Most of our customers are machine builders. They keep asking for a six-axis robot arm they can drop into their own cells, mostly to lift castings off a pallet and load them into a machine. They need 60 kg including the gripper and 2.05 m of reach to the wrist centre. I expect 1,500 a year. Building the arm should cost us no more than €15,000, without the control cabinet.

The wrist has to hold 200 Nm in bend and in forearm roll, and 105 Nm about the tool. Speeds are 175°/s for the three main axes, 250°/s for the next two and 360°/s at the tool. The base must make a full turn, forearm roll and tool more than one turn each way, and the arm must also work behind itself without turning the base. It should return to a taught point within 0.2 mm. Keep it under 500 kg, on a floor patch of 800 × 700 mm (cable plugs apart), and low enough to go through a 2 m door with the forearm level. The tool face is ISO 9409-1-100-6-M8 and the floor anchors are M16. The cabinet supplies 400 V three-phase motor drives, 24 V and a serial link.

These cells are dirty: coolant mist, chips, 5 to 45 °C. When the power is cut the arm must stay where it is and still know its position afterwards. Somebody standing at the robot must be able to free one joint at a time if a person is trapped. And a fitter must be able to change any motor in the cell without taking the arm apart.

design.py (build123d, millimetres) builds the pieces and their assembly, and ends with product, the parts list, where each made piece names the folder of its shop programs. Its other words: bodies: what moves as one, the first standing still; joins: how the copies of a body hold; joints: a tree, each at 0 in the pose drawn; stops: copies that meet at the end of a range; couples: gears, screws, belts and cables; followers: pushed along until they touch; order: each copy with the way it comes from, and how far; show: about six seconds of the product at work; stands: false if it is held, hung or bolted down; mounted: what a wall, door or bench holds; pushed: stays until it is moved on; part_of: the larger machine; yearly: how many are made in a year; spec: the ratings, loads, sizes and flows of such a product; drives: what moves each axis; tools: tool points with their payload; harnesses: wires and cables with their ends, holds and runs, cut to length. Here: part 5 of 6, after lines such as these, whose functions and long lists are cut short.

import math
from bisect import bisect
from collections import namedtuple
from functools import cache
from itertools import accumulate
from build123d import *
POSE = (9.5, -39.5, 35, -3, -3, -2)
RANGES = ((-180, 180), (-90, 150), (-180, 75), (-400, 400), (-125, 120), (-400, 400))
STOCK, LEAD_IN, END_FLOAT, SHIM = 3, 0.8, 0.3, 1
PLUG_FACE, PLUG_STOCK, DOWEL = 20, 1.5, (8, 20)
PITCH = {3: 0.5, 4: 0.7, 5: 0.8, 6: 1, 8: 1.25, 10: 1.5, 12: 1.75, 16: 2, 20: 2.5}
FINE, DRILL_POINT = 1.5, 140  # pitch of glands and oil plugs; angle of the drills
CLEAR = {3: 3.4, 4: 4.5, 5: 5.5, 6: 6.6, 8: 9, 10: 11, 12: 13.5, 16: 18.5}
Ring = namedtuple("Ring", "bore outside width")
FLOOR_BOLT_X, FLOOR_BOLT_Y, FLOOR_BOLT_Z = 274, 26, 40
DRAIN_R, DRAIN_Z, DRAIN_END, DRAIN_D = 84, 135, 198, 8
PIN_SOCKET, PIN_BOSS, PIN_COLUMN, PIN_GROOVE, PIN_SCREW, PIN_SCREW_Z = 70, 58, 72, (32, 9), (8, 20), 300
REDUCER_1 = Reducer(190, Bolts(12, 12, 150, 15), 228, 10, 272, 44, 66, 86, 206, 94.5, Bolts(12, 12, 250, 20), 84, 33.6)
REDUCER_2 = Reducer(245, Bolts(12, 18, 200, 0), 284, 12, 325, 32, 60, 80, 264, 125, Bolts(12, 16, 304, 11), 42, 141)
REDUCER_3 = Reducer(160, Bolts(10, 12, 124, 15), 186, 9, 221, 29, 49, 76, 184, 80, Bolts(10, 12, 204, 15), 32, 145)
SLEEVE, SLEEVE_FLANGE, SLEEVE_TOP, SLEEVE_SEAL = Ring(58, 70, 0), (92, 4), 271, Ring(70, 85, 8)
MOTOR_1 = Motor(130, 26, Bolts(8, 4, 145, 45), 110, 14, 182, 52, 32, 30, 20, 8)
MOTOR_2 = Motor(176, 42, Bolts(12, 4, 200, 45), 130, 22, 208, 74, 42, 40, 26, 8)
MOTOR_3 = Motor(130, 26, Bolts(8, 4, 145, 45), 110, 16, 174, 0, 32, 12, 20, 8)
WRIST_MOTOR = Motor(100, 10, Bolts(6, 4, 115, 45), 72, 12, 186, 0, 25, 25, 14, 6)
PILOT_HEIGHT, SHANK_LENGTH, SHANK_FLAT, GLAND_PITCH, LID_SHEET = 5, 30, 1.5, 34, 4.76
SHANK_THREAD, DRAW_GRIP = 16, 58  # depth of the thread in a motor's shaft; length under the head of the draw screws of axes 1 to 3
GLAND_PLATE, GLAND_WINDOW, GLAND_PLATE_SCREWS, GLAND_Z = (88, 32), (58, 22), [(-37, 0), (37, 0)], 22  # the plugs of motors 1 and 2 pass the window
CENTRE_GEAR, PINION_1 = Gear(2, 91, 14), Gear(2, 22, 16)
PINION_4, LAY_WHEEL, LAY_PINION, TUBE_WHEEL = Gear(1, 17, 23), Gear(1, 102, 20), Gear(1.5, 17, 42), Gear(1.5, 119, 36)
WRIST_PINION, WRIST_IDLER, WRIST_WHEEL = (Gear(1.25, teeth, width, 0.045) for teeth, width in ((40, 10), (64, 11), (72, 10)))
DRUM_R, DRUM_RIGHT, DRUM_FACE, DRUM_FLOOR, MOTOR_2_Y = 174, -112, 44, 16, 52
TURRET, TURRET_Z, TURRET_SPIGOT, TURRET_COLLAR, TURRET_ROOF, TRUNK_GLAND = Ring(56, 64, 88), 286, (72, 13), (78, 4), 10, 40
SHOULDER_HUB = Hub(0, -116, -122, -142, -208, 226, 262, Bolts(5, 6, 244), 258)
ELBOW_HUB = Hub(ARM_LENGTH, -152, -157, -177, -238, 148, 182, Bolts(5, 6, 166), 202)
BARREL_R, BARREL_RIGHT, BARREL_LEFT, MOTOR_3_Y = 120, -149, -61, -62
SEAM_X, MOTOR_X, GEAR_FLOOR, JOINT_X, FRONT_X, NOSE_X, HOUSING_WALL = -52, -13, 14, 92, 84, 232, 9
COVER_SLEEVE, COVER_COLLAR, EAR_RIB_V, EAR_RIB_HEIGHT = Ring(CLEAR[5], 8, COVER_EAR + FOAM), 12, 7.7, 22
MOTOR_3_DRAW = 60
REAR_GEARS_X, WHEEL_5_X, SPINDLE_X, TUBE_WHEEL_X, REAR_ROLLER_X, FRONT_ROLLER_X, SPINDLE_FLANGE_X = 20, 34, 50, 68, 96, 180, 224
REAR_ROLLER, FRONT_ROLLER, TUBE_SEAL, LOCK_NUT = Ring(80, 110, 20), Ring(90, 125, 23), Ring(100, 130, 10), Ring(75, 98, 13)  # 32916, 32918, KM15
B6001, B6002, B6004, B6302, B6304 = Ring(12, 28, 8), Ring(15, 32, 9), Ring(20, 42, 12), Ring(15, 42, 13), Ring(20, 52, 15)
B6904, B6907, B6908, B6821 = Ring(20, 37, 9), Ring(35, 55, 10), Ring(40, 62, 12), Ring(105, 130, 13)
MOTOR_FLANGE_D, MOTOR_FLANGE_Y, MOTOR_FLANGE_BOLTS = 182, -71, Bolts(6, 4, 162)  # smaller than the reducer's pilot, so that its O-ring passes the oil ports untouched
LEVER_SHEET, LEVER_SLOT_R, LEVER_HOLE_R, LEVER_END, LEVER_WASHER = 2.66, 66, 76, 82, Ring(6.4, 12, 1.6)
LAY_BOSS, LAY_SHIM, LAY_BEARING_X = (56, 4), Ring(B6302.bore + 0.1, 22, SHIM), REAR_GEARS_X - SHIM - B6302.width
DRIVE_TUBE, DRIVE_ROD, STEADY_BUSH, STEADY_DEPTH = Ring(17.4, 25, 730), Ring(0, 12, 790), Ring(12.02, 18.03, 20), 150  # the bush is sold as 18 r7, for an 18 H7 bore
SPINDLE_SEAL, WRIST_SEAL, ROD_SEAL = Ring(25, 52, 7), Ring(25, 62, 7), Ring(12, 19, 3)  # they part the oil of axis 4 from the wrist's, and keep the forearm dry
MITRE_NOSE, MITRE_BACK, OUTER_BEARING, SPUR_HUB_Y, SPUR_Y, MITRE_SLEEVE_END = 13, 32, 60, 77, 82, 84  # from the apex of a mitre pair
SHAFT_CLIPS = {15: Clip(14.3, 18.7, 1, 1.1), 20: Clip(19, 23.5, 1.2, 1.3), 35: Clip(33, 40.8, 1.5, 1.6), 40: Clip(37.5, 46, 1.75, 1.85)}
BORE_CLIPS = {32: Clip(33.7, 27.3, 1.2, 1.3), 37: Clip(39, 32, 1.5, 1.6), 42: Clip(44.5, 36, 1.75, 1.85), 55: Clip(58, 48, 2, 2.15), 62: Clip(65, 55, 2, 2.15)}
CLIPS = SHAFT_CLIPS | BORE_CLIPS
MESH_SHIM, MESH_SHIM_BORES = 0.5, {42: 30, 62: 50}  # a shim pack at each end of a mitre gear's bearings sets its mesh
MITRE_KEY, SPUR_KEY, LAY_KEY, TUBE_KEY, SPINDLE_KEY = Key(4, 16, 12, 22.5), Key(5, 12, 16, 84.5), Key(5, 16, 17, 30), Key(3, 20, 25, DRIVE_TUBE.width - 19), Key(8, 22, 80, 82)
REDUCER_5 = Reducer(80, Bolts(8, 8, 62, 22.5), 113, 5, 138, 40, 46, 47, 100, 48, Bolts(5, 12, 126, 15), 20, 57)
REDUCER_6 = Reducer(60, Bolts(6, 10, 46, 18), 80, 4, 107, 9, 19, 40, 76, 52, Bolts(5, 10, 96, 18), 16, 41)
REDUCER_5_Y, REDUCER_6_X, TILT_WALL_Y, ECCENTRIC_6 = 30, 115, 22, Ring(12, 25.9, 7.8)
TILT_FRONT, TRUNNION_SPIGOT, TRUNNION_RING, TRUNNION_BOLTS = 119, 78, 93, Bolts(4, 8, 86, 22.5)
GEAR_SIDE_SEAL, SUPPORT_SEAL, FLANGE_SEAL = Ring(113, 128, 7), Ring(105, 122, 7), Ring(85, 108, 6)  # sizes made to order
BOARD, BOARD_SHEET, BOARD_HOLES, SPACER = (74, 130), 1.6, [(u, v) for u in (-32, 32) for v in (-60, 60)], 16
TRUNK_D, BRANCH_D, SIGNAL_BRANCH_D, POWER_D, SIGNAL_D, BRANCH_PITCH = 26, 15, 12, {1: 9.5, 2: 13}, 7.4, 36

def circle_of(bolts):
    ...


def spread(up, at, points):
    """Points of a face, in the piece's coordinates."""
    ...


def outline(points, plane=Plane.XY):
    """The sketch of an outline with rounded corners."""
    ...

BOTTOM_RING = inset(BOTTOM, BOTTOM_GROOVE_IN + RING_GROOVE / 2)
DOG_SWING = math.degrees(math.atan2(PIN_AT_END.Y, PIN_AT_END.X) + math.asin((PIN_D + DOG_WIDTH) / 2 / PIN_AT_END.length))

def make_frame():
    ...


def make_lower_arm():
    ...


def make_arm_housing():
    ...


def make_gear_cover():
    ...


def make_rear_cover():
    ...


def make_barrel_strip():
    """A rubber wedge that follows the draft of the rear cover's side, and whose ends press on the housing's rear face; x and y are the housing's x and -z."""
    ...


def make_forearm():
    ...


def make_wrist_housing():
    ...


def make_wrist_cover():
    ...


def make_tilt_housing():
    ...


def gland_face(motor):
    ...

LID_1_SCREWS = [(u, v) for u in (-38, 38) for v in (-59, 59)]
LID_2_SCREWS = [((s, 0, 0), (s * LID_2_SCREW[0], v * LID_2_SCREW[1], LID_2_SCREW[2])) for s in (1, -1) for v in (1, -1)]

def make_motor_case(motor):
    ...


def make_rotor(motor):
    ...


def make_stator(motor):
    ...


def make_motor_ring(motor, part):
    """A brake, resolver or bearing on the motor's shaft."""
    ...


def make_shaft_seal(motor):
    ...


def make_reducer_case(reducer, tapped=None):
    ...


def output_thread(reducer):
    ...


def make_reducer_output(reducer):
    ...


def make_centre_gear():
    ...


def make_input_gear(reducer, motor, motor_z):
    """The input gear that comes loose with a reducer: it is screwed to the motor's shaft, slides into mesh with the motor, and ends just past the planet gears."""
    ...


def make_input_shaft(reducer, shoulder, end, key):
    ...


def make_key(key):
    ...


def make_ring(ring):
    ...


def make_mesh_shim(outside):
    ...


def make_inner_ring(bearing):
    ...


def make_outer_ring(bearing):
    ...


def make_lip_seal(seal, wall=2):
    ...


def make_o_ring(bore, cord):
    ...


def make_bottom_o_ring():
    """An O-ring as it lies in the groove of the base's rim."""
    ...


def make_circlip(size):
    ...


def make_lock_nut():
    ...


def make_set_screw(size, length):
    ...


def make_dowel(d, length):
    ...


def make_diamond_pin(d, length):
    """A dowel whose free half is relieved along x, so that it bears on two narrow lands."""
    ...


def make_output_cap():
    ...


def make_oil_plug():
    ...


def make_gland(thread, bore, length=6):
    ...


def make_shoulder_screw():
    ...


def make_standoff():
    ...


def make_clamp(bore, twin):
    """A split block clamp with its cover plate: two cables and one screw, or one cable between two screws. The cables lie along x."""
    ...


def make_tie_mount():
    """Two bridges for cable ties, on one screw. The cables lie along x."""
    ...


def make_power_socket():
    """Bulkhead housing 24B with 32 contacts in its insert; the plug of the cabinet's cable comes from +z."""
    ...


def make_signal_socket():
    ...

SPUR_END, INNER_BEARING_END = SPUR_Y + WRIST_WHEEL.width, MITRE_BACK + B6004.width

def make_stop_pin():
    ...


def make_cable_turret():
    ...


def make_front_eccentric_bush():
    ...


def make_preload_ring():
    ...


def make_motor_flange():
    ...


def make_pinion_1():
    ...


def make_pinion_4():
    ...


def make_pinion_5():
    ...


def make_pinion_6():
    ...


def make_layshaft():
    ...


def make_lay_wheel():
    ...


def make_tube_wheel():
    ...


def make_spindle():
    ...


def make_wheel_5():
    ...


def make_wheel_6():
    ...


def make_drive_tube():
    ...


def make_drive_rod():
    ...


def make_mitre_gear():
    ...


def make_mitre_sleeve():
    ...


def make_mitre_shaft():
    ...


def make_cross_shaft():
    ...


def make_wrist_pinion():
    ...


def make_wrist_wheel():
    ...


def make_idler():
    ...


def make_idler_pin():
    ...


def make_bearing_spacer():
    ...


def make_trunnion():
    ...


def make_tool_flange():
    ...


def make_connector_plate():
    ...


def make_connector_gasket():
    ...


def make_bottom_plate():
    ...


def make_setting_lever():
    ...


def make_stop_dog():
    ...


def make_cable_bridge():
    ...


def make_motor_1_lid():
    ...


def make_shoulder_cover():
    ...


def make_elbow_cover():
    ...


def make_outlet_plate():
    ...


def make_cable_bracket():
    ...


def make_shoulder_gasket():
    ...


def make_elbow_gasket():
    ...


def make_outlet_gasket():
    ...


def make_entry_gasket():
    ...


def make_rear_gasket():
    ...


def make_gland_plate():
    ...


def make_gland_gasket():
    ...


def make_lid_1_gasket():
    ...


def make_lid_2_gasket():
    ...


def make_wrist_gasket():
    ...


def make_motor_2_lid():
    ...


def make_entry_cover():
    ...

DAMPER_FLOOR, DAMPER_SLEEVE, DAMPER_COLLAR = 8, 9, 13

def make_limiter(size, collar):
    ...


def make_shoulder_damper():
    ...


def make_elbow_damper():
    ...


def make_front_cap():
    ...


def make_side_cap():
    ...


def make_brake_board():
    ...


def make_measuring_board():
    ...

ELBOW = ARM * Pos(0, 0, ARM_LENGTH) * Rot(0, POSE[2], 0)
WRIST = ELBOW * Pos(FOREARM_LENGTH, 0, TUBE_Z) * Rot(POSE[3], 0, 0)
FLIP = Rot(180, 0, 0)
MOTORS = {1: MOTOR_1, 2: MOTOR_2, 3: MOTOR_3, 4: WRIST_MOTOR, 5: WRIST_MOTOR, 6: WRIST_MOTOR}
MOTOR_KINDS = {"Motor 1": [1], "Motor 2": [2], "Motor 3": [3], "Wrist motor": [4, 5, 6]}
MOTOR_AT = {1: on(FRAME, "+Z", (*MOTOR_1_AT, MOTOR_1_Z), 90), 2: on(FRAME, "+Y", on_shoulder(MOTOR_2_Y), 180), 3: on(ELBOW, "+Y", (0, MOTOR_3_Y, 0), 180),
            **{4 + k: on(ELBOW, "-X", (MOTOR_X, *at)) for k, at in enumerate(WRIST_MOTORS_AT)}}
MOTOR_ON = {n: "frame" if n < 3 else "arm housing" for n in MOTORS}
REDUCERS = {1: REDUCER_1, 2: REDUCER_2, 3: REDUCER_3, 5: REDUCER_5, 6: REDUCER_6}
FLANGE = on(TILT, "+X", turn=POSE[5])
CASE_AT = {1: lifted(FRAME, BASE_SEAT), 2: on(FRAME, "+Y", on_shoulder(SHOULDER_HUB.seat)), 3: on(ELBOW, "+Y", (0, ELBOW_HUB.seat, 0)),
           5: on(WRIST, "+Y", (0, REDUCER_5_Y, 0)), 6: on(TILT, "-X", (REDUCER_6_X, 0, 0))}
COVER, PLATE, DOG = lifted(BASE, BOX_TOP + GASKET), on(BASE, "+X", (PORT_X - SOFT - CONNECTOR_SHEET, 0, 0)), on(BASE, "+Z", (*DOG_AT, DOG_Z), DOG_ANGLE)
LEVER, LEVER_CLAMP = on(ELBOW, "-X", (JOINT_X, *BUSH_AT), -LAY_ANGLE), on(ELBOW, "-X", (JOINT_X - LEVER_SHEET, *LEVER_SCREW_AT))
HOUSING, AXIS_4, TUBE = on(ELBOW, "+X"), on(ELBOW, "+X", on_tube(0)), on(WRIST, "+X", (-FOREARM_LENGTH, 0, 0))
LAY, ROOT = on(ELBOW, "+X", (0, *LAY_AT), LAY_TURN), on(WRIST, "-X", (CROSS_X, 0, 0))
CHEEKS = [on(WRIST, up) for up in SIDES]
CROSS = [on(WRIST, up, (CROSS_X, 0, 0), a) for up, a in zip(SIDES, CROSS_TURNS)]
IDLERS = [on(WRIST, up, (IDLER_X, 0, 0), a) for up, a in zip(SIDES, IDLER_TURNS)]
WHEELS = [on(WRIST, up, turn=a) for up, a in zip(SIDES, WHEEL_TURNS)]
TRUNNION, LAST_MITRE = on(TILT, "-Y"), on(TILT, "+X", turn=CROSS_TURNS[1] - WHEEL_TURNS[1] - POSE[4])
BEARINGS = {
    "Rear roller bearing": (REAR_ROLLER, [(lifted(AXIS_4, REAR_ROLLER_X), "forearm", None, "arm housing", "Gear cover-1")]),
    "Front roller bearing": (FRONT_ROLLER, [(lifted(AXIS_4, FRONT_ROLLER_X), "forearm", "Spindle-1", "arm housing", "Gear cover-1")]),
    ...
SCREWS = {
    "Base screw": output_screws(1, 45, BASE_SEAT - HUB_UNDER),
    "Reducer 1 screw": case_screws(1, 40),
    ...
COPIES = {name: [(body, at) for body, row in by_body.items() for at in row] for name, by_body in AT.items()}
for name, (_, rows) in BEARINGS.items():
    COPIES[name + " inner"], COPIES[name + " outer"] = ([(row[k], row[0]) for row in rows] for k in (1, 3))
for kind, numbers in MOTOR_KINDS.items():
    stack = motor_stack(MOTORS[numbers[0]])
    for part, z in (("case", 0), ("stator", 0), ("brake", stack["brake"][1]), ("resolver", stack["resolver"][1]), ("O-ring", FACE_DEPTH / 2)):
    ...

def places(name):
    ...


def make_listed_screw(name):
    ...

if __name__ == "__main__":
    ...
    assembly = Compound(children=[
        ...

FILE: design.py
        *[at * make_standoff() for at in places("Standoff")],  # Standoff
        *[at * make_brake_board() for at in places("Brake board")],  # Brake board
        *[at * make_measuring_board() for at in places("Measuring board")],  # Measuring board
        *[at * make_connector_gasket() for at in places("Connector gasket")],  # Connector gasket
        *[at * make_connector_plate() for at in places("Connector plate")],  # Connector plate
        *[at * make_power_socket() for at in places("Power socket")],  # Power socket
        *[at * make_signal_socket() for at in places("Signal socket")],  # Signal socket
        *[at * make_bottom_plate() for at in places("Bottom plate")],  # Bottom plate
        *[at * make_bottom_o_ring() for at in places("Bottom O-ring")],  # Bottom O-ring
        *[at * make_clamp(TRUNK_D, False) for at in places("Trunk clamp")],  # Trunk clamp
        *[at * make_stop_dog() for at in places("Stop dog")],  # Stop dog
        *[at * make_shoulder_screw() for at in places("Dog pivot")],  # Dog pivot
        *[at * make_o_ring(DRAIN_D + 2, 2) for at in places("Drain O-ring")],  # Drain O-ring
        *[at * make_frame() for at in places("Frame")],  # Frame
        *[at * make_stop_pin() for at in places("Stop pin")],  # Stop pin
        *[at * make_set_screw(*PIN_SCREW) for at in places("Stop pin screw")],  # Stop pin screw
        *[at * make_lip_seal(SLEEVE_SEAL) for at in places("Sleeve seal")],  # Sleeve seal
        *[at * make_cable_bridge() for at in places("Cable bridge")],  # Cable bridge
        *[at * make_cable_turret() for at in places("Cable turret")],  # Cable turret
        *[at * make_o_ring(TURRET_SPIGOT[0] - 5, 3) for at in places("Turret O-ring")],  # Turret O-ring
        *[at * make_gland(TRUNK_GLAND, TRUNK_D, 11) for at in places("Trunk gland")],  # Trunk gland
        *[at * make_gland(20, POWER_D[1]) for at in places("Power gland 1")],  # Power gland 1
        *[at * make_gland(20, POWER_D[2]) for at in places("Power gland 2")],  # Power gland 2
        *[at * make_gland(16, SIGNAL_D) for at in places("Signal gland")],  # Signal gland
        *[at * make_gland(25, BRANCH_D) for at in places("Arm power gland")],  # Arm power gland
        *[at * make_gland(25, SIGNAL_BRANCH_D) for at in places("Arm signal gland")],  # Arm signal gland
        *[at * make_tie_mount() for at in places("Tie mount")],  # Tie mount
        *[at * make_clamp(BRANCH_D, True) for at in places("Twin clamp")],  # Twin clamp
        *[at * make_gland_plate() for at in places("Gland plate")],  # Gland plate
        *[at * make_gland_gasket() for at in places("Gland gasket")],  # Gland gasket
        *[at * make_lid_1_gasket() for at in places("Lid 1 gasket")],  # Lid 1 gasket
        *[at * make_lid_2_gasket() for at in places("Lid 2 gasket")],  # Lid 2 gasket
        *[at * make_motor_1_lid() for at in places("Motor 1 lid")],  # Motor 1 lid
        *[at * make_motor_2_lid() for at in places("Motor 2 lid")],  # Motor 2 lid
        *[at * make_oil_plug() for at in places("Oil plug")],  # Oil plug
        *[at * make_centre_gear() for at in places("Centre gear")],  # Centre gear
        *[at * make_input_gear(REDUCER_2, MOTOR_2, MOTOR_2_Y - SHOULDER_HUB.seat) for at in places("Input gear 2")],  # Input gear 2
        *[at * make_input_gear(REDUCER_3, MOTOR_3, MOTOR_3_Y - ELBOW_HUB.seat) for at in places("Input gear 3")],  # Input gear 3
        *[at * make_input_shaft(REDUCER_5, SPUR_HUB_Y - REDUCER_5_Y, SPUR_END - REDUCER_5_Y, SPUR_KEY._replace(z=SPUR_KEY.z - REDUCER_5_Y)) for at in places("Input shaft 5")],  # Input shaft 5
        *[at * make_input_shaft(REDUCER_6, REDUCER_6_X - MITRE_BACK, REDUCER_6_X - MITRE_NOSE, MITRE_KEY._replace(z=REDUCER_6_X - MITRE_KEY.z)) for at in places("Input shaft 6")],  # Input shaft 6
        *[at * make_ring(ECCENTRIC_6) for at in places("Eccentric 6")],  # Eccentric 6
        *[at * make_reducer_case(REDUCER_1) for at in places("Reducer 1 case")],  # Reducer 1 case
        *[at * make_reducer_case(REDUCER_2) for at in places("Reducer 2 case")],  # Reducer 2 case
        *[at * make_reducer_case(REDUCER_3, MOTOR_FLANGE_BOLTS) for at in places("Reducer 3 case")],  # Reducer 3 case
        *[at * make_reducer_case(REDUCER_5) for at in places("Reducer 5 case")],  # Reducer 5 case
        *[at * make_reducer_case(REDUCER_6) for at in places("Reducer 6 case")],  # Reducer 6 case
        *[at * make_reducer_output(REDUCER_1) for at in places("Reducer 1 output")],  # Reducer 1 output
        *[at * make_reducer_output(REDUCER_2) for at in places("Reducer 2 output")],  # Reducer 2 output
        *[at * make_reducer_output(REDUCER_3) for at in places("Reducer 3 output")],  # Reducer 3 output
        *[at * make_reducer_output(REDUCER_5) for at in places("Reducer 5 output")],  # Reducer 5 output
        *[at * make_reducer_output(REDUCER_6) for at in places("Reducer 6 output")],  # Reducer 6 output
        *[at * make_o_ring(REDUCER_1.case_d - 5, 3) for at in places("Reducer 1 O-ring")],  # Reducer 1 O-ring
        *[at * make_o_ring(REDUCER_2.case_d - 5, 3) for at in places("Reducer 2 O-ring")],  # Reducer 2 O-ring
        *[at * make_o_ring(REDUCER_3.case_d - 5, 3) for at in places("Reducer 3 O-ring")],  # Reducer 3 O-ring
        *[at * make_o_ring(REDUCER_5.case_d - 5, 3) for at in places("Reducer 5 O-ring")],  # Reducer 5 O-ring
        *[at * make_o_ring(REDUCER_6.case_d - 5, 3) for at in places("Reducer 6 O-ring")],  # Reducer 6 O-ring
        *[at * make_o_ring(SLEEVE.outside - 5, 3) for at in places("Sleeve O-ring")],  # Sleeve O-ring
        *[at * make_o_ring(MOTOR_FLANGE_D - 5, 3) for at in places("Motor flange O-ring")],  # Motor flange O-ring
        *[at * make_ring(Ring(6.2, 10, SHIM)) for at in places("Sealing washer")],  # Sealing washer
        *[at * make_o_ring(TRUNNION_RING, 2) for at in places("Trunnion O-ring")],  # Trunnion O-ring
        *[at * make_pinion_1() for at in places("Pinion 1")],  # Pinion 1
        *[at * make_pinion_4() for at in places("Pinion 4")],  # Pinion 4
        *[at * make_pinion_5() for at in places("Pinion 5")],  # Pinion 5
        *[at * make_pinion_6() for at in places("Pinion 6")],  # Pinion 6
        *[at * make_lower_arm() for at in places("Lower arm")],  # Lower arm
        *[at * make_shoulder_damper() for at in places("Shoulder damper")],  # Shoulder damper
        *[at * make_elbow_damper() for at in places("Elbow damper")],  # Elbow damper
        *[at * make_limiter(Ring(CLEAR[6], DAMPER_SLEEVE, DAMPER_FLOOR), DAMPER_COLLAR) for at in places("Damper sleeve")],  # Damper sleeve
        *[at * make_shoulder_cover() for at in places("Shoulder cover")],  # Shoulder cover
        *[at * make_elbow_cover() for at in places("Elbow cover")],  # Elbow cover
        *[at * make_outlet_plate() for at in places("Outlet plate")],  # Outlet plate
        *[at * make_front_cap() for at in places("Front cap")],  # Front cap
        *[at * make_side_cap() for at in places("Side cap")],  # Side cap
        *[at * make_arm_housing() for at in places("Arm housing")],  # Arm housing
        *[at * make_motor_flange() for at in places("Motor flange")],  # Motor flange
        *[at * make_gear_cover() for at in places("Gear cover")],  # Gear cover
        *[at * make_dowel(*DOWEL) for at in places("Dowel")],  # Dowel
        *[at * make_diamond_pin(*DOWEL) for at in places("Diamond pin")],  # Diamond pin
        *[at * make_rear_cover() for at in places("Rear cover")],  # Rear cover
        *[at * make_limiter(COVER_SLEEVE, COVER_COLLAR) for at in places("Cover sleeve")],  # Cover sleeve
        *[at * make_entry_cover() for at in places("Entry cover")],  # Entry cover
        *[at * make_cable_bracket() for at in places("Cable bracket")],  # Cable bracket
        *[at * make_lip_seal(TUBE_SEAL) for at in places("Tube seal")],  # Tube seal
        *[at * make_shoulder_gasket() for at in places("Shoulder gasket")],  # Shoulder gasket
        *[at * make_elbow_gasket() for at in places("Elbow gasket")],  # Elbow gasket
        *[at * make_outlet_gasket() for at in places("Outlet gasket")],  # Outlet gasket
        *[at * make_entry_gasket() for at in places("Entry gasket")],  # Entry gasket
        *[at * make_rear_gasket() for at in places("Rear gasket")],  # Rear gasket
        *[at * make_barrel_strip() for at in places("Barrel strip")],  # Barrel strip
        *[at * make_setting_lever() for at in places("Setting lever")],  # Setting lever
        *[at * make_ring(LEVER_WASHER) for at in places("Lever washer")],  # Lever washer
        *[at * make_front_eccentric_bush() for at in places("Front eccentric bush")],  # Front eccentric bush
        *[at * make_preload_ring() for at in places("Preload ring")],  # Preload ring
        *[at * make_circlip(37) for at in places("Bore circlip 37")],  # Bore circlip 37
        *[at * make_circlip(55) for at in places("Bore circlip 55")],  # Bore circlip 55
        *[at * make_circlip(35) for at in places("Shaft circlip 35")],  # Shaft circlip 35
        *[at * make_circlip(32) for at in places("Bore circlip 32")],  # Bore circlip 32
        *[at * make_circlip(15) for at in places("Shaft circlip 15")],  # Shaft circlip 15
        *[at * make_mesh_shim(42) for at in places("Mesh shim 42")],  # Mesh shim 42
        *[at * make_mesh_shim(62) for at in places("Mesh shim 62")],  # Mesh shim 62
        *[at * make_lip_seal(SPINDLE_SEAL) for at in places("Spindle seal")],  # Spindle seal
        *[at * make_lip_seal(WRIST_SEAL) for at in places("Wrist seal")],  # Wrist seal
        *[at * make_ring(ROD_SEAL) for at in places("Rod seal")],  # Rod seal
        *[at * make_ring(Ring(12.1, 18, SHIM)) for at in places("Rod shim")],  # Rod shim
        *[at * make_layshaft() for at in places("Layshaft")],  # Layshaft
        *[at * make_lay_wheel() for at in places("Lay wheel")],  # Lay wheel
        *[at * make_key(LAY_KEY) for at in places("Lay key")],  # Lay key
        *[at * make_ring(LAY_SHIM) for at in places("Lay shim")],  # Lay shim
        *[at * make_spindle() for at in places("Spindle")],  # Spindle
        *[at * make_key(SPINDLE_KEY) for at in places("Spindle key")],  # Spindle key
        *[at * make_tube_wheel() for at in places("Tube wheel")],  # Tube wheel
        *[at * make_lock_nut() for at in places("Lock nut")],  # Lock nut
        *[at * make_forearm() for at in places("Forearm")],  # Forearm
        *[at * make_wheel_5() for at in places("Wheel 5")],  # Wheel 5
        *[at * make_drive_tube() for at in places("Drive tube")],  # Drive tube
        *[at * make_key(TUBE_KEY) for at in places("Tube key")],  # Tube key
        *[at * make_ring(STEADY_BUSH) for at in places("Steady bush")],  # Steady bush
        *[at * make_mitre_sleeve() for at in places("Mitre sleeve")],  # Mitre sleeve
        *[at * make_wheel_6() for at in places("Wheel 6")],  # Wheel 6
        *[at * make_drive_rod() for at in places("Drive rod")],  # Drive rod
        *[at * make_mitre_gear() for at in places("Mitre gear")],  # Mitre gear
        *[at * make_key(MITRE_KEY) for at in places("Mitre key")],  # Mitre key
        *[at * make_mitre_shaft() for at in places("Mitre shaft")],  # Mitre shaft
        *[at * make_bearing_spacer() for at in places("Bearing spacer")],  # Bearing spacer
        *[at * make_circlip(40) for at in places("Shaft circlip 40")],  # Shaft circlip 40
        *[at * make_circlip(62) for at in places("Bore circlip 62")],  # Bore circlip 62
        *[at * make_cross_shaft() for at in places("Cross shaft")],  # Cross shaft
        *[at * make_circlip(20) for at in places("Shaft circlip 20")],  # Shaft circlip 20
        *[at * make_circlip(42) for at in places("Bore circlip 42")],  # Bore circlip 42
        *[at * make_key(SPUR_KEY) for at in places("Spur key")],  # Spur key
        *[at * make_wrist_pinion() for at in places("Wrist pinion")],  # Wrist pinion
        *[at * make_wrist_wheel() for at in places("Wrist wheel")],  # Wrist wheel
        *[at * make_idler() for at in places("Idler")],  # Idler
        *[at * make_idler_pin() for at in places("Idler pin")],  # Idler pin
        *[at * make_wrist_housing() for at in places("Wrist housing")],  # Wrist housing
        *[at * make_wrist_gasket() for at in places("Wrist gasket")],  # Wrist gasket
        *[at * make_wrist_cover() for at in places("Wrist cover")],  # Wrist cover
        *[at * make_lip_seal(SUPPORT_SEAL) for at in places("Support seal")],  # Support seal
        *[at * make_tilt_housing() for at in places("Tilt housing")],  # Tilt housing
        *[at * make_trunnion() for at in places("Trunnion")],  # Trunnion
        *[at * make_lip_seal(GEAR_SIDE_SEAL) for at in places("Gear side seal")],  # Gear side seal
        *[at * make_lip_seal(FLANGE_SEAL) for at in places("Flange seal")],  # Flange seal
        *[at * make_output_cap() for at in places("Output cap")],  # Output cap
        *[at * make_tool_flange() for at in places("Tool flange")],  # Tool flange
        *[at * make_listed_screw("Base screw") for at in places("Base screw")],  # Base screw
        *[at * make_listed_screw("Reducer 1 screw") for at in places("Reducer 1 screw")],  # Reducer 1 screw
        *[at * make_listed_screw("Reducer 2 screw") for at in places("Reducer 2 screw")],  # Reducer 2 screw
        *[at * make_listed_screw("Reducer 3 screw") for at in places("Reducer 3 screw")],  # Reducer 3 screw
        *[at * make_listed_screw("Reducer 5 screw") for at in places("Reducer 5 screw")],  # Reducer 5 screw
        *[at * make_listed_screw("Reducer 6 screw") for at in places("Reducer 6 screw")],  # Reducer 6 screw
        *[at * make_listed_screw("Shoulder screw") for at in places("Shoulder screw")],  # Shoulder screw
        *[at * make_listed_screw("Elbow screw") for at in places("Elbow screw")],  # Elbow screw
        *[at * make_listed_screw("Tilt screw") for at in places("Tilt screw")],  # Tilt screw
        *[at * make_listed_screw("Flange screw") for at in places("Flange screw")],  # Flange screw
        *[at * make_listed_screw("Motor 1 screw") for at in places("Motor 1 screw")],  # Motor 1 screw
        *[at * make_listed_screw("Motor 2 screw") for at in places("Motor 2 screw")],  # Motor 2 screw
        *[at * make_listed_screw("Motor 3 screw") for at in places("Motor 3 screw")],  # Motor 3 screw
        *[at * make_listed_screw("Wrist motor screw") for at in places("Wrist motor screw")],  # Wrist motor screw
        *[at * make_listed_screw("Draw screw") for at in places("Draw screw")],  # Draw screw
        *[at * make_listed_screw("Pinion 4 screw") for at in places("Pinion 4 screw")],  # Pinion 4 screw
        *[at * make_listed_screw("Wrist draw screw") for at in places("Wrist draw screw")],  # Wrist draw screw
        *[at * make_listed_screw("Bush screw") for at in places("Bush screw")],  # Bush screw
        *[at * make_listed_screw("Lever screw") for at in places("Lever screw")],  # Lever screw
        *[at * make_listed_screw("Bonding screw") for at in places("Bonding screw")],  # Bonding screw
        *[at * make_listed_screw("Motor flange screw") for at in places("Motor flange screw")],  # Motor flange screw
        *[at * make_listed_screw("Gear cover screw") for at in places("Gear cover screw")],  # Gear cover screw
        *[at * make_listed_screw("Spindle screw") for at in places("Spindle screw")],  # Spindle screw
        *[at * make_listed_screw("Wrist screw") for at in places("Wrist screw")],  # Wrist screw
        *[at * make_listed_screw("Wrist cover screw") for at in places("Wrist cover screw")],  # Wrist cover screw
        *[at * make_listed_screw("Trunnion screw") for at in places("Trunnion screw")],  # Trunnion screw
        *[at * make_listed_screw("Damper screw") for at in places("Damper screw")],  # Damper screw
        *[at * make_listed_screw("Arm cover screw") for at in places("Arm cover screw")],  # Arm cover screw
        *[at * make_listed_screw("Base cover screw") for at in places("Base cover screw")],  # Base cover screw
        *[at * make_listed_screw("Connector plate screw") for at in places("Connector plate screw")],  # Connector plate screw
        *[at * make_listed_screw("Bottom plate screw") for at in places("Bottom plate screw")],  # Bottom plate screw
        *[at * make_listed_screw("Power socket screw") for at in places("Power socket screw")],  # Power socket screw
        *[at * make_listed_screw("Signal socket screw") for at in places("Signal socket screw")],  # Signal socket screw
        *[at * make_listed_screw("Earth screw") for at in places("Earth screw")],  # Earth screw
        *[at * make_listed_screw("Board screw") for at in places("Board screw")],  # Board screw
        *[at * make_listed_screw("Bridge screw") for at in places("Bridge screw")],  # Bridge screw
        *[at * make_listed_screw("Trunk clamp screw") for at in places("Trunk clamp screw")],  # Trunk clamp screw
        *[at * make_listed_screw("Twin clamp screw") for at in places("Twin clamp screw")],  # Twin clamp screw
        *[at * make_listed_screw("Tie mount screw") for at in places("Tie mount screw")],  # Tie mount screw
        *[at * make_listed_screw("Bracket clamp screw") for at in places("Bracket clamp screw")],  # Bracket clamp screw
        *[at * make_listed_screw("Bracket screw") for at in places("Bracket screw")],  # Bracket screw
        *[at * make_listed_screw("Entry cover screw") for at in places("Entry cover screw")],  # Entry cover screw
        *[at * make_listed_screw("Rear cover screw") for at in places("Rear cover screw")],  # Rear cover screw
        *[at * make_listed_screw("Gland plate screw") for at in places("Gland plate screw")],  # Gland plate screw
        *[at * make_listed_screw("Lid 1 screw") for at in places("Lid 1 screw")],  # Lid 1 screw
        *[at * make_listed_screw("Lid 2 screw") for at in places("Lid 2 screw")],  # Lid 2 screw
        *[at * make_inner_ring(REAR_ROLLER) for at in places("Rear roller bearing inner")],  # Rear roller bearing inner
        *[at * make_outer_ring(REAR_ROLLER) for at in places("Rear roller bearing outer")],  # Rear roller bearing outer
        *[at * make_inner_ring(FRONT_ROLLER) for at in places("Front roller bearing inner")],  # Front roller bearing inner
        *[at * make_outer_ring(FRONT_ROLLER) for at in places("Front roller bearing outer")],  # Front roller bearing outer
        *[at * make_inner_ring(B6904) for at in places("Bearing 6904 inner")],  # Bearing 6904 inner
        *[at * make_outer_ring(B6904) for at in places("Bearing 6904 outer")],  # Bearing 6904 outer
        *[at * make_inner_ring(B6907) for at in places("Bearing 6907 inner")],  # Bearing 6907 inner
        *[at * make_outer_ring(B6907) for at in places("Bearing 6907 outer")],  # Bearing 6907 outer
        *[at * make_inner_ring(B6302) for at in places("Bearing 6302 inner")],  # Bearing 6302 inner
        *[at * make_outer_ring(B6302) for at in places("Bearing 6302 outer")],  # Bearing 6302 outer
        *[at * make_inner_ring(B6304) for at in places("Bearing 6304 inner")],  # Bearing 6304 inner
        *[at * make_outer_ring(B6304) for at in places("Bearing 6304 outer")],  # Bearing 6304 outer
        *[at * make_inner_ring(B6002) for at in places("Bearing 6002 inner")],  # Bearing 6002 inner
        *[at * make_outer_ring(B6002) for at in places("Bearing 6002 outer")],  # Bearing 6002 outer
        *[at * make_inner_ring(B6001) for at in places("Bearing 6001 inner")],  # Bearing 6001 inner
        *[at * make_outer_ring(B6001) for at in places("Bearing 6001 outer")],  # Bearing 6001 outer
        *[at * make_inner_ring(B6908) for at in places("Bearing 6908 inner")],  # Bearing 6908 inner
        *[at * make_outer_ring(B6908) for at in places("Bearing 6908 outer")],  # Bearing 6908 outer
        *[at * make_inner_ring(B6004) for at in places("Bearing 6004 inner")],  # Bearing 6004 inner
        *[at * make_outer_ring(B6004) for at in places("Bearing 6004 outer")],  # Bearing 6004 outer
        *[at * make_inner_ring(B6821) for at in places("Support bearing inner")],  # Support bearing inner
        *[at * make_outer_ring(B6821) for at in places("Support bearing outer")],  # Support bearing outer
        *[at * make_motor_case(MOTOR_1) for at in places("Motor 1 case")],  # Motor 1 case
        *[at * make_stator(MOTOR_1) for at in places("Motor 1 stator")],  # Motor 1 stator
        *[at * make_motor_ring(MOTOR_1, "brake") for at in places("Motor 1 brake")],  # Motor 1 brake
        *[at * make_motor_ring(MOTOR_1, "resolver") for at in places("Motor 1 resolver")],  # Motor 1 resolver
        *[at * make_o_ring(MOTOR_1.pilot + 4, 2) for at in places("Motor 1 O-ring")],  # Motor 1 O-ring
        *[at * make_rotor(MOTOR_1) for at in places("Motor 1 rotor")],  # Motor 1 rotor
        *[at * make_motor_ring(MOTOR_1, "front bearing") for at in places("Motor 1 bearing")],  # Motor 1 bearing
        *[at * make_shaft_seal(MOTOR_1) for at in places("Motor 1 seal")],  # Motor 1 seal
        *[at * make_motor_case(MOTOR_2) for at in places("Motor 2 case")],  # Motor 2 case
        *[at * make_stator(MOTOR_2) for at in places("Motor 2 stator")],  # Motor 2 stator
        *[at * make_motor_ring(MOTOR_2, "brake") for at in places("Motor 2 brake")],  # Motor 2 brake
        *[at * make_motor_ring(MOTOR_2, "resolver") for at in places("Motor 2 resolver")],  # Motor 2 resolver
        *[at * make_o_ring(MOTOR_2.pilot + 4, 2) for at in places("Motor 2 O-ring")],  # Motor 2 O-ring
        *[at * make_rotor(MOTOR_2) for at in places("Motor 2 rotor")],  # Motor 2 rotor
        *[at * make_motor_ring(MOTOR_2, "front bearing") for at in places("Motor 2 bearing")],  # Motor 2 bearing
        *[at * make_shaft_seal(MOTOR_2) for at in places("Motor 2 seal")],  # Motor 2 seal
        *[at * make_motor_case(MOTOR_3) for at in places("Motor 3 case")],  # Motor 3 case
        *[at * make_stator(MOTOR_3) for at in places("Motor 3 stator")],  # Motor 3 stator
        *[at * make_motor_ring(MOTOR_3, "brake") for at in places("Motor 3 brake")],  # Motor 3 brake
        *[at * make_motor_ring(MOTOR_3, "resolver") for at in places("Motor 3 resolver")],  # Motor 3 resolver
        *[at * make_o_ring(MOTOR_3.pilot + 4, 2) for at in places("Motor 3 O-ring")],  # Motor 3 O-ring
        *[at * make_rotor(MOTOR_3) for at in places("Motor 3 rotor")],  # Motor 3 rotor
        *[at * make_motor_ring(MOTOR_3, "front bearing") for at in places("Motor 3 bearing")],  # Motor 3 bearing
        *[at * make_shaft_seal(MOTOR_3) for at in places("Motor 3 seal")],  # Motor 3 seal
        *[at * make_motor_case(WRIST_MOTOR) for at in places("Wrist motor case")],  # Wrist motor case
        *[at * make_stator(WRIST_MOTOR) for at in places("Wrist motor stator")],  # Wrist motor stator
        *[at * make_motor_ring(WRIST_MOTOR, "brake") for at in places("Wrist motor brake")],  # Wrist motor brake
        *[at * make_motor_ring(WRIST_MOTOR, "resolver") for at in places("Wrist motor resolver")],  # Wrist motor resolver
        *[at * make_o_ring(WRIST_MOTOR.pilot + 4, 2) for at in places("Wrist motor O-ring")],  # Wrist motor O-ring
        *[at * make_rotor(WRIST_MOTOR) for at in places("Wrist motor rotor")],  # Wrist motor rotor
        *[at * make_motor_ring(WRIST_MOTOR, "front bearing") for at in places("Wrist motor bearing")],  # Wrist motor bearing
        *[at * make_shaft_seal(WRIST_MOTOR) for at in places("Wrist motor seal")],  # Wrist motor seal
    ])


# ======== Pieces

ORANGE, IRON, LIGHT_ALLOY, GEAR_STEEL = "#ee6426 paint", "ductile iron", "aluminium A356", "case-hardening steel 16MnCr5"
MADE = [
    (IRON, ORANGE, ["Base", "Frame", "Lower arm", "Tilt housing"]),
    (LIGHT_ALLOY, ORANGE, ["Arm housing", "Gear cover", "Forearm", "Wrist housing", "Wrist cover", "Motor 2 lid", "Entry cover"]),
    ("ABS", "#ee6426 plastic", ["Rear cover"]),
    ("aluminium 5052-H32", ORANGE, ["Base cover", "Bottom plate", "Motor 1 lid", "Shoulder cover", "Elbow cover", "Outlet plate", "Gland plate"]),
    ("mild steel S235", "zinc steel", ["Connector plate", "Cable bridge", "Cable bracket"]),
    ("mild steel S235", "steel", ["Setting lever"]),
    ("wear steel 450 HB", "blackened steel", ["Stop dog"]),
    ("structural steel S355", "zinc steel", ["Stop pin"]),
    ("steel C45", "steel", ["Idler pin", "Bearing spacer", "Trunnion", "Spindle", "Motor flange", "Cable sleeve", "Preload ring", "Front eccentric bush"]),
    ("alloy steel 42CrMo4", "steel", ["Drive tube", "Drive rod", "Cross shaft", "Tool flange"]),
    (GEAR_STEEL, "steel", ["Pinion 1", "Pinion 4", "Pinion 5", "Pinion 6", "Layshaft", "Lay wheel", "Tube wheel", "Wheel 5", "Wheel 6", "Mitre gear", "Mitre sleeve", "Mitre shaft", "Wrist pinion", "Wrist wheel", "Idler"]),
    ("aluminium 6061-T6", ORANGE, ["Cable turret"]),
    ("rubber PU", "#e8e2c8 plastic", ["Shoulder damper", "Elbow damper"]),  # solid, 95 Shore A
    ("rubber NBR", "black rubber", ["Front cap", "Side cap", "Button pad", "Base gasket", "Connector gasket", "Wrist gasket", "Lid 1 gasket"]),
    ("rubber NBR", "black rubber", ["Shoulder gasket", "Elbow gasket", "Outlet gasket", "Entry gasket", "Gland gasket", "Barrel strip"]),
    ("foam", "black rubber", ["Lid 2 gasket", "Rear gasket"]),  # closed-cell
    ("FR4", "green plastic", ["Brake board", "Measuring board"]),
]
# Each motor is wound so that its back-EMF stays under the supply at the top speed of its axis.
MOTOR_RATINGS = {"Motor 1": ("2.7 kW 13 Nm 9 A", 11000), "Motor 2": ("5.9 kW 28 Nm 19 A", 23000), "Motor 3": ("2.3 kW 11 Nm 7.7 A", 9500), "Wrist motor": ("1.7 kW 5.4 Nm 4 A", 5500)}
MOTOR_SHARES = {"case": (0.23, ORANGE), "stator": (0.38, "copper"), "rotor": (0.22, "steel"), "brake": (0.12, "blackened steel"), "resolver": (0.006, "aluminium"), "bearing": (0.02, "steel"),
                "seal": (0.0005, "black rubber")}
REDUCER_RATINGS = {1: (1470, 12500, 11500, 3000), 2: (3136, 18000, 25100, 740), 3: (1225, 6400, 7050, 270), 5: (245, 2100, 1150, 120), 6: (122, 1350, 600, 105, 25)}  # Nm, then grams
REDUCER_INPUTS = {1: ["Centre gear"], 2: ["Input gear 2"], 3: ["Input gear 3"], 5: ["Input shaft 5"], 6: ["Input shaft 6", "Eccentric 6"]}
BEARING_NAMES = {"Rear roller bearing": "taper roller bearing 32916", "Front roller bearing": "taper roller bearing 32918", "Support bearing": "ball bearing 6821",
                 **{f"Bearing {n}": f"ball bearing {n}" for n in (6302, 6304, 6904, 6907, 6908)}, **{f"Bearing {n}": f"BEARING {n}" for n in (6001, 6002, 6004)}}


def thread(d, start, end, pitch=None, male=False):
    return {"male": male, "d": d, "pitch": pitch or PITCH[d], "from": list(start), "to": list(end)}


def threads(d, points, start, end):
    return [thread(d, (u, v, start), (u, v, end)) for u, v in points]


def case_threads(motor):
    top = motor.length + motor.box
    glands = [thread(4, at, (at[0] - 9, *at[1:])) for at in spread("+X", gland_face(motor).origin, GLAND_PLATE_SCREWS)]
    lid_2 = [thread(5, Vector(at) - Vector(up) * 4.5, Vector(at) - Vector(up) * 17.5) for up, at in LID_2_SCREWS]
    return {MOTOR_1: glands + threads(4, LID_1_SCREWS, top, top - 12), MOTOR_2: glands + lid_2, MOTOR_3: threads(6, [(0, 0)], top, top - 11.5)}.get(motor, [])


def gland(size, length=6, kind="cable gland"):
    return {"bought": f"{kind} M{size}x1.5, nickel-plated brass", "finish": "chrome", "material": "brass C360", "threads": [thread(size, (0, 0, 0), (0, 0, -length), FINE, True)]}


def lip_seal(seal):
    return {"bought": f"radial lip seal {seal.bore}x{seal.outside}x{seal.width} FKM", "material": "rubber FKM", "finish": "black rubber"}


def steel_part(name, finish="steel", **more):
    return {"bought": name, "material": "steel C45", "finish": finish, **more}


PIECES = {
    **{name: {"folder": name.lower().replace(" ", "_"), "material": material, "finish": finish} for material, finish, names in MADE for name in names},
    **{name: {"bought": f"{standard} M{size}x{length}", "finish": "blackened steel" if standard == "ISO4762" else "zinc steel"} for name, (standard, size, length, _) in SCREWS.items()},
    **{f"{name} {ring}": {"bought": sold_as, "material": "bearing steel 100Cr6", "finish": "steel"} for name, sold_as in BEARING_NAMES.items() for ring in ("inner", "outer")},
    **{f"{kind} {part}": {"bought": f"AC servo motor 400 V {rating}, 5000 rpm at most, with FKM shaft seal, 24 V brake, resolver and thermistor", "grams": round(share * grams), "finish": finish}
       for kind, (rating, grams) in MOTOR_RATINGS.items() for part, (share, finish) in MOTOR_SHARES.items()},
    **{name: steel_part(f"cycloidal reducer {REDUCERS[n].flange_d}, {REDUCERS[n].ratio}:1, {torque} Nm, with main bearings and seal", grams=grams)
       for n, (torque, *masses) in REDUCER_RATINGS.items() for name, grams in zip((f"Reducer {n} case", f"Reducer {n} output", *REDUCER_INPUTS[n]), masses)},
    **{f"Reducer {n} O-ring": {"bought": f"ORING {REDUCERS[n].case_d - 5}x3"} for n in REDUCERS},
    "Sleeve O-ring": {"bought": f"ORING {SLEEVE.outside - 5}x3"}, "Motor flange O-ring": {"bought": f"ORING {MOTOR_FLANGE_D - 5}x3"}, "Trunnion O-ring": {"bought": f"ORING {TRUNNION_RING}x2"},
    "Sealing washer": {"bought": "sealing washer DIN 7603 A 6x10x1", "material": "copper", "finish": "copper"},
    "Turret O-ring": {"bought": f"ORING {TURRET_SPIGOT[0] - 5}x3"}, "Drain O-ring": {"bought": f"ORING {DRAIN_D + 2}x2"},
    "Bottom O-ring": {"bought": f"O-ring NBR, 3 mm cord, {outline(BOTTOM_RING).outer_wire().length:.0f} round", "material": "rubber NBR", "finish": "black rubber"},
    "Rod shim": steel_part("shim washer DIN 988 12x18x1"),
    "Lay shim": steel_part(f"shim washer DIN 988 {B6302.bore}x{LAY_SHIM.outside}x{SHIM}"),

    **{f"Mesh shim {outside}": steel_part(f"shim washers DIN 988 {bore}x{outside}, pack of {MESH_SHIM}") for outside, bore in MESH_SHIM_BORES.items()},
    "Damper sleeve": steel_part("flanged compression limiter for M6, 9x8", "zinc steel"),
    "Cover sleeve": steel_part(f"flanged compression limiter for M5, {COVER_SLEEVE.outside}x{COVER_SLEEVE.width}", "zinc steel"),
    "Spindle seal": lip_seal(SPINDLE_SEAL), "Wrist seal": lip_seal(WRIST_SEAL), "Rod seal": {"bought": "lip seal G 12x19x3", "material": "rubber NBR", "finish": "black rubber"},
    **{f"{kind} O-ring": {"bought": f"ORING {MOTORS[numbers[0]].pilot + 4}x2"} for kind, numbers in MOTOR_KINDS.items()},
    **{name: steel_part(f"parallel key DIN 6885 A {key.width}x{min(key.width, 7)}x{key.length}")
       for name, key in (("Mitre key", MITRE_KEY), ("Spur key", SPUR_KEY), ("Lay key", LAY_KEY), ("Tube key", TUBE_KEY), ("Spindle key", SPINDLE_KEY))},
    **{f"{kind} circlip {size}": {"bought": f"circlip DIN {din} {size}x{CLIPS[size].width}", "material": "spring steel", "finish": "blackened steel", "flexible": True}
       for kind, din, sizes in (("Shaft", 471, SHAFT_CLIPS), ("Bore", 472, BORE_CLIPS)) for size in sizes},
    "Sleeve seal": lip_seal(SLEEVE_SEAL), "Tube seal": lip_seal(TUBE_SEAL), "Support seal": lip_seal(SUPPORT_SEAL), "Gear side seal": lip_seal(GEAR_SIDE_SEAL), "Flange seal": lip_seal(FLANGE_SEAL),
    "Trunk gland": gland(TRUNK_GLAND, 11, "split cable gland"), **{f"Arm {kind} gland": gland(25, kind="split cable gland") for kind in ("power", "signal")},
    "Power gland 1": gland(20), "Power gland 2": gland(20), "Signal gland": gland(16),
    "Floor bolt": steel_part("foundation screw M16, socket head", "blackened steel", hosted=True, threads=[thread(16, (0, 0, 0), (0, 0, -FLOOR_BOLT_Z - 3), male=True)]),
    "Floor washer": {"bought": "ISO7089 M16", "finish": "blackened steel"},
    "Standoff": {"bought": f"STANDOFF M3x{SPACER}"},
    "Stop pin screw": {"bought": f"ISO4026 M{PIN_SCREW[0]}x{PIN_SCREW[1]}", "finish": "blackened steel"},
    "Lever washer": {"bought": "ISO7089 M6"},
    "Dowel": {"bought": f"ISO2338 {DOWEL[0]}x{DOWEL[1]}"},
    "Diamond pin": steel_part(f"diamond locating pin {DOWEL[0]}x{DOWEL[1]}, hardened, shank m6, head f7"),
    "Output cap": steel_part(f"sealing cap DIN 443 {REDUCER_6.bore}"),
    "Dog pivot": steel_part("shoulder screw ISO 7379 10x25 M8", "blackened steel", threads=[thread(8, (0, 0, 0), (0, 0, -13), male=True)]),
    "Oil plug": steel_part("screw plug DIN 908 M12x1.5 with sealing ring", "blackened steel", threads=[thread(12, (0, 0, 0), (0, 0, -10), FINE, True)]),
    "Lock nut": steel_part("self-locking bearing nut M75x2", threads=[thread(LOCK_NUT.bore, (0, 0, 0), (0, 0, LOCK_NUT.width), 2)]),
    "Steady bush": {"bought": "oil-filled plain bush ISO 2795 12x18x20", "material": "sintered bronze", "finish": "bronze"},
    "Trunk clamp": {"bought": f"split cable clamp DIN 3015-1, {TRUNK_D} mm", "material": "PP", "finish": "black plastic"},
    "Twin clamp": {"bought": f"split twin cable clamp DIN 3015-3, {BRANCH_D} and {SIGNAL_BRANCH_D} mm", "material": "PP", "finish": "black plastic"},
    "Tie mount": {"bought": "twin cable tie mount for M6, heat-stabilised", "material": "PA6", "finish": "black plastic"},
    "Power socket": {"bought": "heavy-duty bulkhead socket 24B, 32 contacts fitted, 500 V 16 A", "finish": "aluminium", "grams": 320},
    "Signal socket": {"bought": "M23 flange socket, 12 poles", "finish": "chrome", "grams": 45},
}
for name in ("Wrist cover screw", "Wrist screw", "Entry cover screw", "Motor 1 screw", "Motor 2 screw", "Lid 1 screw", "Lid 2 screw"):  # painted with their unit
    PIECES[name]["finish"] = ORANGE
PIECES["Reducer 3 case"]["threads"] = threads(MOTOR_FLANGE_BOLTS.size, circle_of(MOTOR_FLANGE_BOLTS), REDUCER_3.length, REDUCER_3.length - 14)
for n, reducer in REDUCERS.items():
    PIECES[f"Reducer {n} output"]["threads"] = threads(reducer.output_bolts.size, circle_of(reducer.output_bolts), 0, output_thread(reducer))
PIECES["Cable turret"]["threads"] = [thread(TRUNK_GLAND, (0, 0, TURRET.width), (0, 0, TURRET.width - TURRET_ROOF), FINE)]
for kind, numbers in MOTOR_KINDS.items():
    motor = MOTORS[numbers[0]]
    PIECES[kind + " case"].update(material=LIGHT_ALLOY, threads=case_threads(motor))  # earthed through its power plug
    PIECES[kind + " seal"].update(material="rubber FKM")
    PIECES[kind + " rotor"].update(material="steel C45", threads=threads(motor.screw, [(0, 0)], SHANK_LENGTH - motor.nose, SHANK_LENGTH - motor.nose + SHANK_THREAD))


# ======== Bodies, joints and gearing

def names(piece, *numbers):
    return [f"{piece}-{n}" for n in numbers or range(1, len(COPIES[piece]) + 1)]


def place_of(copy):
    piece, _, number = copy.rpartition("-")
    return COPIES[piece][int(number) - 1][1]


def point(place, *at):
    return [round(v, 4) for v in (place * Pos(*at)).position]


def way(place, *along):
    return [round(v, 8) for v in (place * Pos(*along)).position - place.position]


BODIES = {}
for piece, rows in COPIES.items():
    for copy, (body, _) in zip(names(piece), rows):
        BODIES.setdefault(body, []).append(copy)

PRESSED = [
    *((f"{name} {ring}-{n + 1}", row[k]) for name, (_, rows) in BEARINGS.items() for n, row in enumerate(rows) for ring, k in (("inner", 2), ("outer", 4)) if row[k]),
    ("Lay wheel-1", "Layshaft-1"), ("Mitre sleeve-1", "Drive tube-1"), ("Tube wheel-1", "Spindle-1"),
    ("Spindle seal-1", "Spindle-1"), ("Wrist seal-1", "Wrist housing-1"), ("Rod seal-1", "Drive tube-1"), ("Output cap-1", "Reducer 6 output-1"),
    *zip(names("Mitre gear"), ("Drive rod-1", "Cross shaft-1", "Cross shaft-2", "Input shaft 6-1")),
    *zip(names("Wrist pinion") + names("Wrist wheel"), ("Mitre shaft-1", "Cross shaft-1", "Input shaft 5-1", "Cross shaft-2")),
    ("Sleeve seal-1", "Frame-1"), ("Tube seal-1", "Gear cover-1"), ("Support seal-1", "Wrist housing-1"), ("Gear side seal-1", "Tilt housing-1"), ("Flange seal-1", "Tilt housing-1"),
    *zip(names("Damper sleeve"), names("Shoulder damper") + names("Elbow damper")),
    ("Front cap-1", "Lower arm-1"), ("Side cap-1", "Lower arm-1"), ("Side cap-2", "Frame-1"), ("Button pad-1", "Base cover-1"),
    *((copy, host) for piece, host in (("Idler pin", "Wrist housing-1"), ("Steady bush", "Drive tube-1"), ("Standoff", "Base cover-1")) for copy in names(piece)),
    *zip(names("Dowel") + names("Diamond pin"), ("Arm housing-1", "Forearm-1", "Arm housing-1", "Base-1")),
]


def hinge(name, parent, place, z, body=None, **more):
    return {"name": name, "type": "hinge", "on": parent, "moves": body or name, "at": point(place, 0, 0, z), "axis": way(place, 0, 0, 1), **more}


LINKS = ("base", "frame", "lower arm", "arm housing", "forearm", "tilt", "flange")
AXES = ((CASE_AT[1], 40), (CASE_AT[2], 50), (CASE_AT[3], 30), (AXIS_4, FRONT_ROLLER_X), (CHEEKS[0], 0), (FLANGE, 100))
JOINTS = [
    *(hinge(f"axis {k + 1}", LINKS[k], *AXES[k], LINKS[k + 1], range=[end - POSE[k] for end in RANGES[k]]) for k in range(6)),
    hinge("stop dog", "base", DOG, 8, range=[-DOG_SWING, DOG_SWING]),
    hinge("centre gear", "frame", CASE_AT[1], 60),
    *(hinge(f"rotor {n}", MOTOR_ON[n], MOTOR_AT[n], 7) for n in (1, 2, 3)),
    hinge("layshaft", "arm housing", LAY, JOINT_X),
    hinge("rotor 4", "arm housing", MOTOR_AT[4] * FLIP, -7),
    *(hinge(f"bearings {n}", "arm housing", MOTOR_AT[n] * FLIP, -7) for n in (5, 6)),
    *(hinge(f"rotor {n}", f"bearings {n}", MOTOR_AT[n] * FLIP, -7) for n in (5, 6)),
    hinge("drive tube", "forearm", ROOT * FLIP, -OUTER_BEARING),
    hinge("drive rod", "forearm", ROOT * FLIP, -MITRE_BACK - 5),
    *(hinge(f"cross shaft {5 + k}", "forearm", at, OUTER_BEARING) for k, at in enumerate(CROSS)),
    *(hinge(f"idler {5 + k}", "forearm", at, SPUR_Y + 5) for k, at in enumerate(IDLERS)),
    hinge("input 5", "forearm", WHEELS[0], OUTER_BEARING),
    hinge("tilt shaft", "forearm", WHEELS[1], OUTER_BEARING),
    hinge("eccentric 6", "tilt", FLANGE, 82),
    hinge("input 6", "eccentric 6", FLANGE, 82),
]


def couple(follows, drive, ratio, follower, driver, **more):
    return {"follows": follows, "drive": drive, "ratio": ratio, "between": [follower, driver], **more}


COUPLES = [
    couple("centre gear", "axis 1", REDUCER_1.ratio, "Centre gear-1", "Reducer 1 case-1", unit=True),
    couple("rotor 1", "centre gear", -CENTRE_GEAR.teeth / PINION_1.teeth, "Pinion 1-1", "Centre gear-1"),
    *(couple(f"rotor {n}", f"axis {n}", s * REDUCERS[n].ratio, f"Input gear {n}-1", f"Reducer {n} output-1", unit=True) for n, s in ((2, 1), (3, -1))),
    couple("layshaft", "axis 4", -TUBE_WHEEL.teeth / LAY_PINION.teeth, "Layshaft-1", "Tube wheel-1"),
    couple("rotor 4", "layshaft", -LAY_WHEEL.teeth / PINION_4.teeth, "Pinion 4-1", "Lay wheel-1"),
    couple("input 5", "axis 5", REDUCER_5.ratio, "Input shaft 5-1", "Reducer 5 output-1", unit=True),
    couple("eccentric 6", "axis 6", REDUCER_6.ratio, "Eccentric 6-1", "Reducer 6 output-1", unit=True),
    couple("input 6", "axis 5", -1, "Mitre gear-4", "Mitre gear-3"),
    couple("tilt shaft", "eccentric 6", -1, "Mitre gear-3", "Mitre gear-4"),
    *(couple(f"idler {n + 4}", drive, -WRIST_WHEEL.teeth / WRIST_IDLER.teeth, f"Idler-{n}", f"Wrist wheel-{n}") for n, drive in ((1, "input 5"), (2, "tilt shaft"))),
    *(couple(f"cross shaft {n + 4}", f"idler {n + 4}", -WRIST_IDLER.teeth / WRIST_PINION.teeth, f"Wrist pinion-{n}", f"Idler-{n}") for n in (1, 2)),
    couple("drive tube", "cross shaft 5", 1, "Mitre sleeve-1", "Mitre shaft-1"),
    couple("drive rod", "cross shaft 6", 1, "Mitre gear-1", "Mitre gear-2"),
    *(couple(f"bearings {n}", "axis 4", -1, f"Pinion {n}-1", f"Wheel {n}-1") for n in (5, 6)),
    *(couple(f"rotor {n}", shaft, -1, f"Pinion {n}-1", f"Wheel {n}-1") for n, shaft in ((5, "drive tube"), (6, "drive rod"))),
]


def motor_copy(n, part):
    return f"Motor {n} {part}-1" if n < 4 else f"Wrist motor {part}-{n - 3}"


# Ratios are 139, 141, 145, 42, 102.6 and 73.8; a rating is the lesser of the reducer's and what the motor gives through the gearing.
# The wrist axes are coupled, and the controller allows for it: a turn of axis 4 is one turn of motors 5 and 6, and a turn of axis 5 is 1.8 turns of motor 6.
DRIVES = [{"joint": f"axis {n}", "by": [motor_copy(n, "stator"), motor_copy(n, "rotor")], "rated": rated, "peak": peak, "speed": speed, "brake": True, **({"with": "axis 4"} if n > 4 else {})}
          for n, rated, peak, speed in ((1, 1440, 3600, 175), (2, 3100, 7800, 175), (3, 1225, 3060, 175), (4, 215, 600, 250), (5, 245, 600, 250), (6, 122, 244, 360))]


# ======== Order of assembly

UP, DOWN, SIDEWAYS = (0, 0, 1), (0, 0, -1), (1, 0, 0)


def put(piece, along, travel, *numbers):
    """Copies of a piece come in along one of their own axes; those that come from one side share a step."""
    steps = {}
    for copy in names(piece, *numbers):
        steps.setdefault(tuple(round(v, 4) for v in way(place_of(copy), *along)), {"put": [], "from": way(place_of(copy), *along), "travel": travel})["put"].append(copy)
    return list(steps.values())


def screw(piece, *numbers):
    return put(piece, UP, SCREWS[piece][2] + 10, *numbers)


def one_by_one(piece):
    return [step for n in range(len(COPIES[piece])) for step in screw(piece, n + 1)]


def unit(copies, along, travel):
    return {"put": copies, "from": way(place_of(copies[0]), *along), "travel": travel}


def bearing(name, along, travel, n=1):
    return unit([f"{name} inner-{n}", f"{name} outer-{n}"], along, travel)


def group(name, steps, place, along, travel):
    return [{"group": name, "steps": steps}, {"put": ["@" + name], "from": way(place, *along), "travel": travel}]


def first(*copies):
    return {"put": list(copies)}


def motor_parts(n):
    bearings = names(f"Motor {n} bearing") if n < 4 else names("Wrist motor bearing", 2 * n - 7, 2 * n - 6)
    return [motor_copy(n, part) for part in ("case", "stator", "rotor", "brake", "resolver", "seal")] + bearings


def reducer_parts(n):
    return [f"{name}-1" for name in (f"Reducer {n} case", f"Reducer {n} output", *REDUCER_INPUTS[n]) if name != f"Input gear {n}"]


def fit_motor(n):
    """A motor gets its gear on the bench; with the brake released it then slides into mesh."""
    draw_screw = (names("Draw screw") + names("Pinion 4 screw") + names("Wrist draw screw"))[n - 1]
    pinion_steps = [*put(f"Pinion {n}" if f"Pinion {n}" in COPIES else f"Input gear {n}", DOWN, 50), unit([draw_screw], UP, 150)]
    steps = [first(*motor_parts(n)), unit([motor_copy(n, "O-ring")], DOWN, 60), *pinion_steps]
    if n == 3:
        return [{"group": "motor 3", "steps": [*steps, *put("Tie mount", UP, 30), *screw("Tie mount screw")]},
                {"put": ["@motor 3"], "path": [way(ELBOW, 0, MOTOR_3_DRAW, 0), way(ELBOW, -300, 0, 0)]}]
    return group(f"motor {n}", steps, MOTOR_AT[n], UP, 150)


def sealed_reducer(n):
    return [first(*reducer_parts(n)), *put(f"Reducer {n} O-ring", DOWN if n == 5 else UP, 120)]


def cross_shaft(n):
    return [first(f"Cross shaft-{n}"), bearing("Bearing 6004", DOWN, 50, 2 * n - 1), bearing("Bearing 6004", UP, 50, 2 * n), *put("Shaft circlip 20", UP, 30, n),
            *put("Mesh shim 42", DOWN, 30, 2 * n - 1), *put("Mitre key", SIDEWAYS, 30, n + 1), *put("Mitre gear", DOWN, 30, n + 1), *put("Spur key", SIDEWAYS, 30, 2 * n)]


def closed(size, n, travel=30):
    return [*put(f"Mesh shim {size}", UP, travel, 2 * n), *put(f"Bore circlip {size}", UP, travel, n)]


def large_bearings(n):
    return [*put("Mesh shim 62", UP, 80, 2 * n - 1), bearing("Bearing 6908", UP, 80, 2 * n - 1), *put("Bearing spacer", UP, 70, n), bearing("Bearing 6908", UP, 50, 2 * n), *put("Shaft circlip 40", UP, 30, n)]


FRAME_STEPS = [first("Frame-1"), *put("Sleeve seal", UP, 120), *put("Stop pin", UP, 170), *put("Stop pin screw", UP, 60),
               *group("reducer 1", sealed_reducer(1), CASE_AT[1], DOWN, 120), *screw("Reducer 1 screw")]
REDUCER_3_STEPS = [*sealed_reducer(3), *put("Motor flange", UP, 60), *put("Motor flange O-ring", UP, 60), *put("Sealing washer", UP, 30), *screw("Motor flange screw")]
SPINDLE_STEPS = [  # a sleeve pushes the circlip of wheel 5 through the spindle's bore and over a fitting cone
    first("Spindle-1"), bearing("Bearing 6907", DOWN, 30), *put("Bore circlip 55", UP, 30), *put("Wheel 5", DOWN, 40), *put("Shaft circlip 35", UP, 190), *put("Spindle seal", DOWN, 30),
    *put("Forearm", UP, 30), *screw("Spindle screw"), *put("Preload ring", DOWN, 110)]
TUBE_STEPS = [
    first("Gear cover-1"), bearing("Rear roller bearing", DOWN, 50), bearing("Front roller bearing", UP, 80), *put("Tube seal", DOWN, 50),
    *group("eccentric bush", [first("Front eccentric bush-1"), bearing("Bearing 6304", DOWN, 30), *put("Setting lever", UP, 30), *screw("Bush screw")], LEVER, UP, 40),
    *group("forearm", SPINDLE_STEPS, TUBE, UP, 220),
    {"put": ["Spindle key-1"], "path": [way(TUBE, 8, 0, 0), way(TUBE, 0, 0, -80)]}, *put("Tube wheel", DOWN, 80), *put("Lock nut", UP, 50)]
SHAFT_STEPS = [
    first("Mitre sleeve-1"), *large_bearings(1), bearing("Bearing 6001", DOWN, 40),
    *group("drive rod", [first("Drive rod-1"), *put("Mitre key", SIDEWAYS, 20, 1), *put("Mitre gear", DOWN, 30, 1), *put("Rod shim", UP, 790)], TUBE, UP, 820),
    *group("drive tube", [first("Drive tube-1"), *put("Steady bush", DOWN, 170, 1), *put("Steady bush", UP, 170, 2), *put("Rod seal", UP, 20), *put("Tube key", SIDEWAYS, 20)], TUBE, DOWN, 790)]
WRIST_STEPS = [  # each gear is pressed on while an anvil can reach the far end of its shaft
    first("Wrist housing-1"), *put("Support seal", UP, 40), *put("Idler pin", UP, 30),
    *group("tilt housing", [first("Tilt housing-1"), *put("Gear side seal", DOWN, 20), *put("Trunnion O-ring", UP, 20)], WRIST, SIDEWAYS, 200),
    *group("reducer 5", [*sealed_reducer(5), *put("Spur key", SIDEWAYS, 80, 3), *put("Wrist wheel", UP, 30, 1)], CASE_AT[5], UP, 80), *screw("Reducer 5 screw"), *put("Tilt screw", UP, 140),
    *group("trunnion", [first("Trunnion-1"), bearing("Support bearing", DOWN, 60)], TRUNNION, UP, 80), *screw("Trunnion screw"),
    *group("tilt shaft", [*cross_shaft(2), *closed(42, 2), *put("Wrist wheel", UP, 30, 2)], TRUNNION, UP, 90),
    *group("reducer 6", [*sealed_reducer(6), *put("Mitre key", SIDEWAYS, 70, 4), *put("Mitre gear", DOWN, 30, 4), *put("Output cap", UP, 20)], FLANGE, UP, 130), *screw("Reducer 6 screw"),
    *put("Flange seal", DOWN, 20), *put("Tool flange", UP, 30), *screw("Flange screw"),
    *group("cross shaft 6", cross_shaft(1), CROSS[1], UP, 90), *closed(42, 1), *put("Wrist pinion", UP, 30, 2),
    *group("drive shafts", SHAFT_STEPS, ROOT, UP, 120), *closed(62, 1, 760), *put("Wrist seal", DOWN, 730),
    *group("cross shaft 5", [first("Mitre shaft-1"), *large_bearings(2), *put("Mesh shim 62", UP, 30, 4), *put("Spur key", SIDEWAYS, 40, 1), *put("Wrist pinion", UP, 30, 1)], CROSS[0], UP, 90),
    *put("Bore circlip 62", UP, 30, 2),
    *(step for n in (1, 2) for step in group(f"idler {n + 4}", [first(f"Idler-{n}"), bearing("Bearing 6002", DOWN, 20, n), *put("Bore circlip 32", UP, 20, n)], IDLERS[n - 1], UP, 30)),
    *put("Shaft circlip 15", UP, 20),
    *put("Wrist gasket", UP, 30), *put("Wrist cover", UP, 30), *screw("Wrist cover screw")]
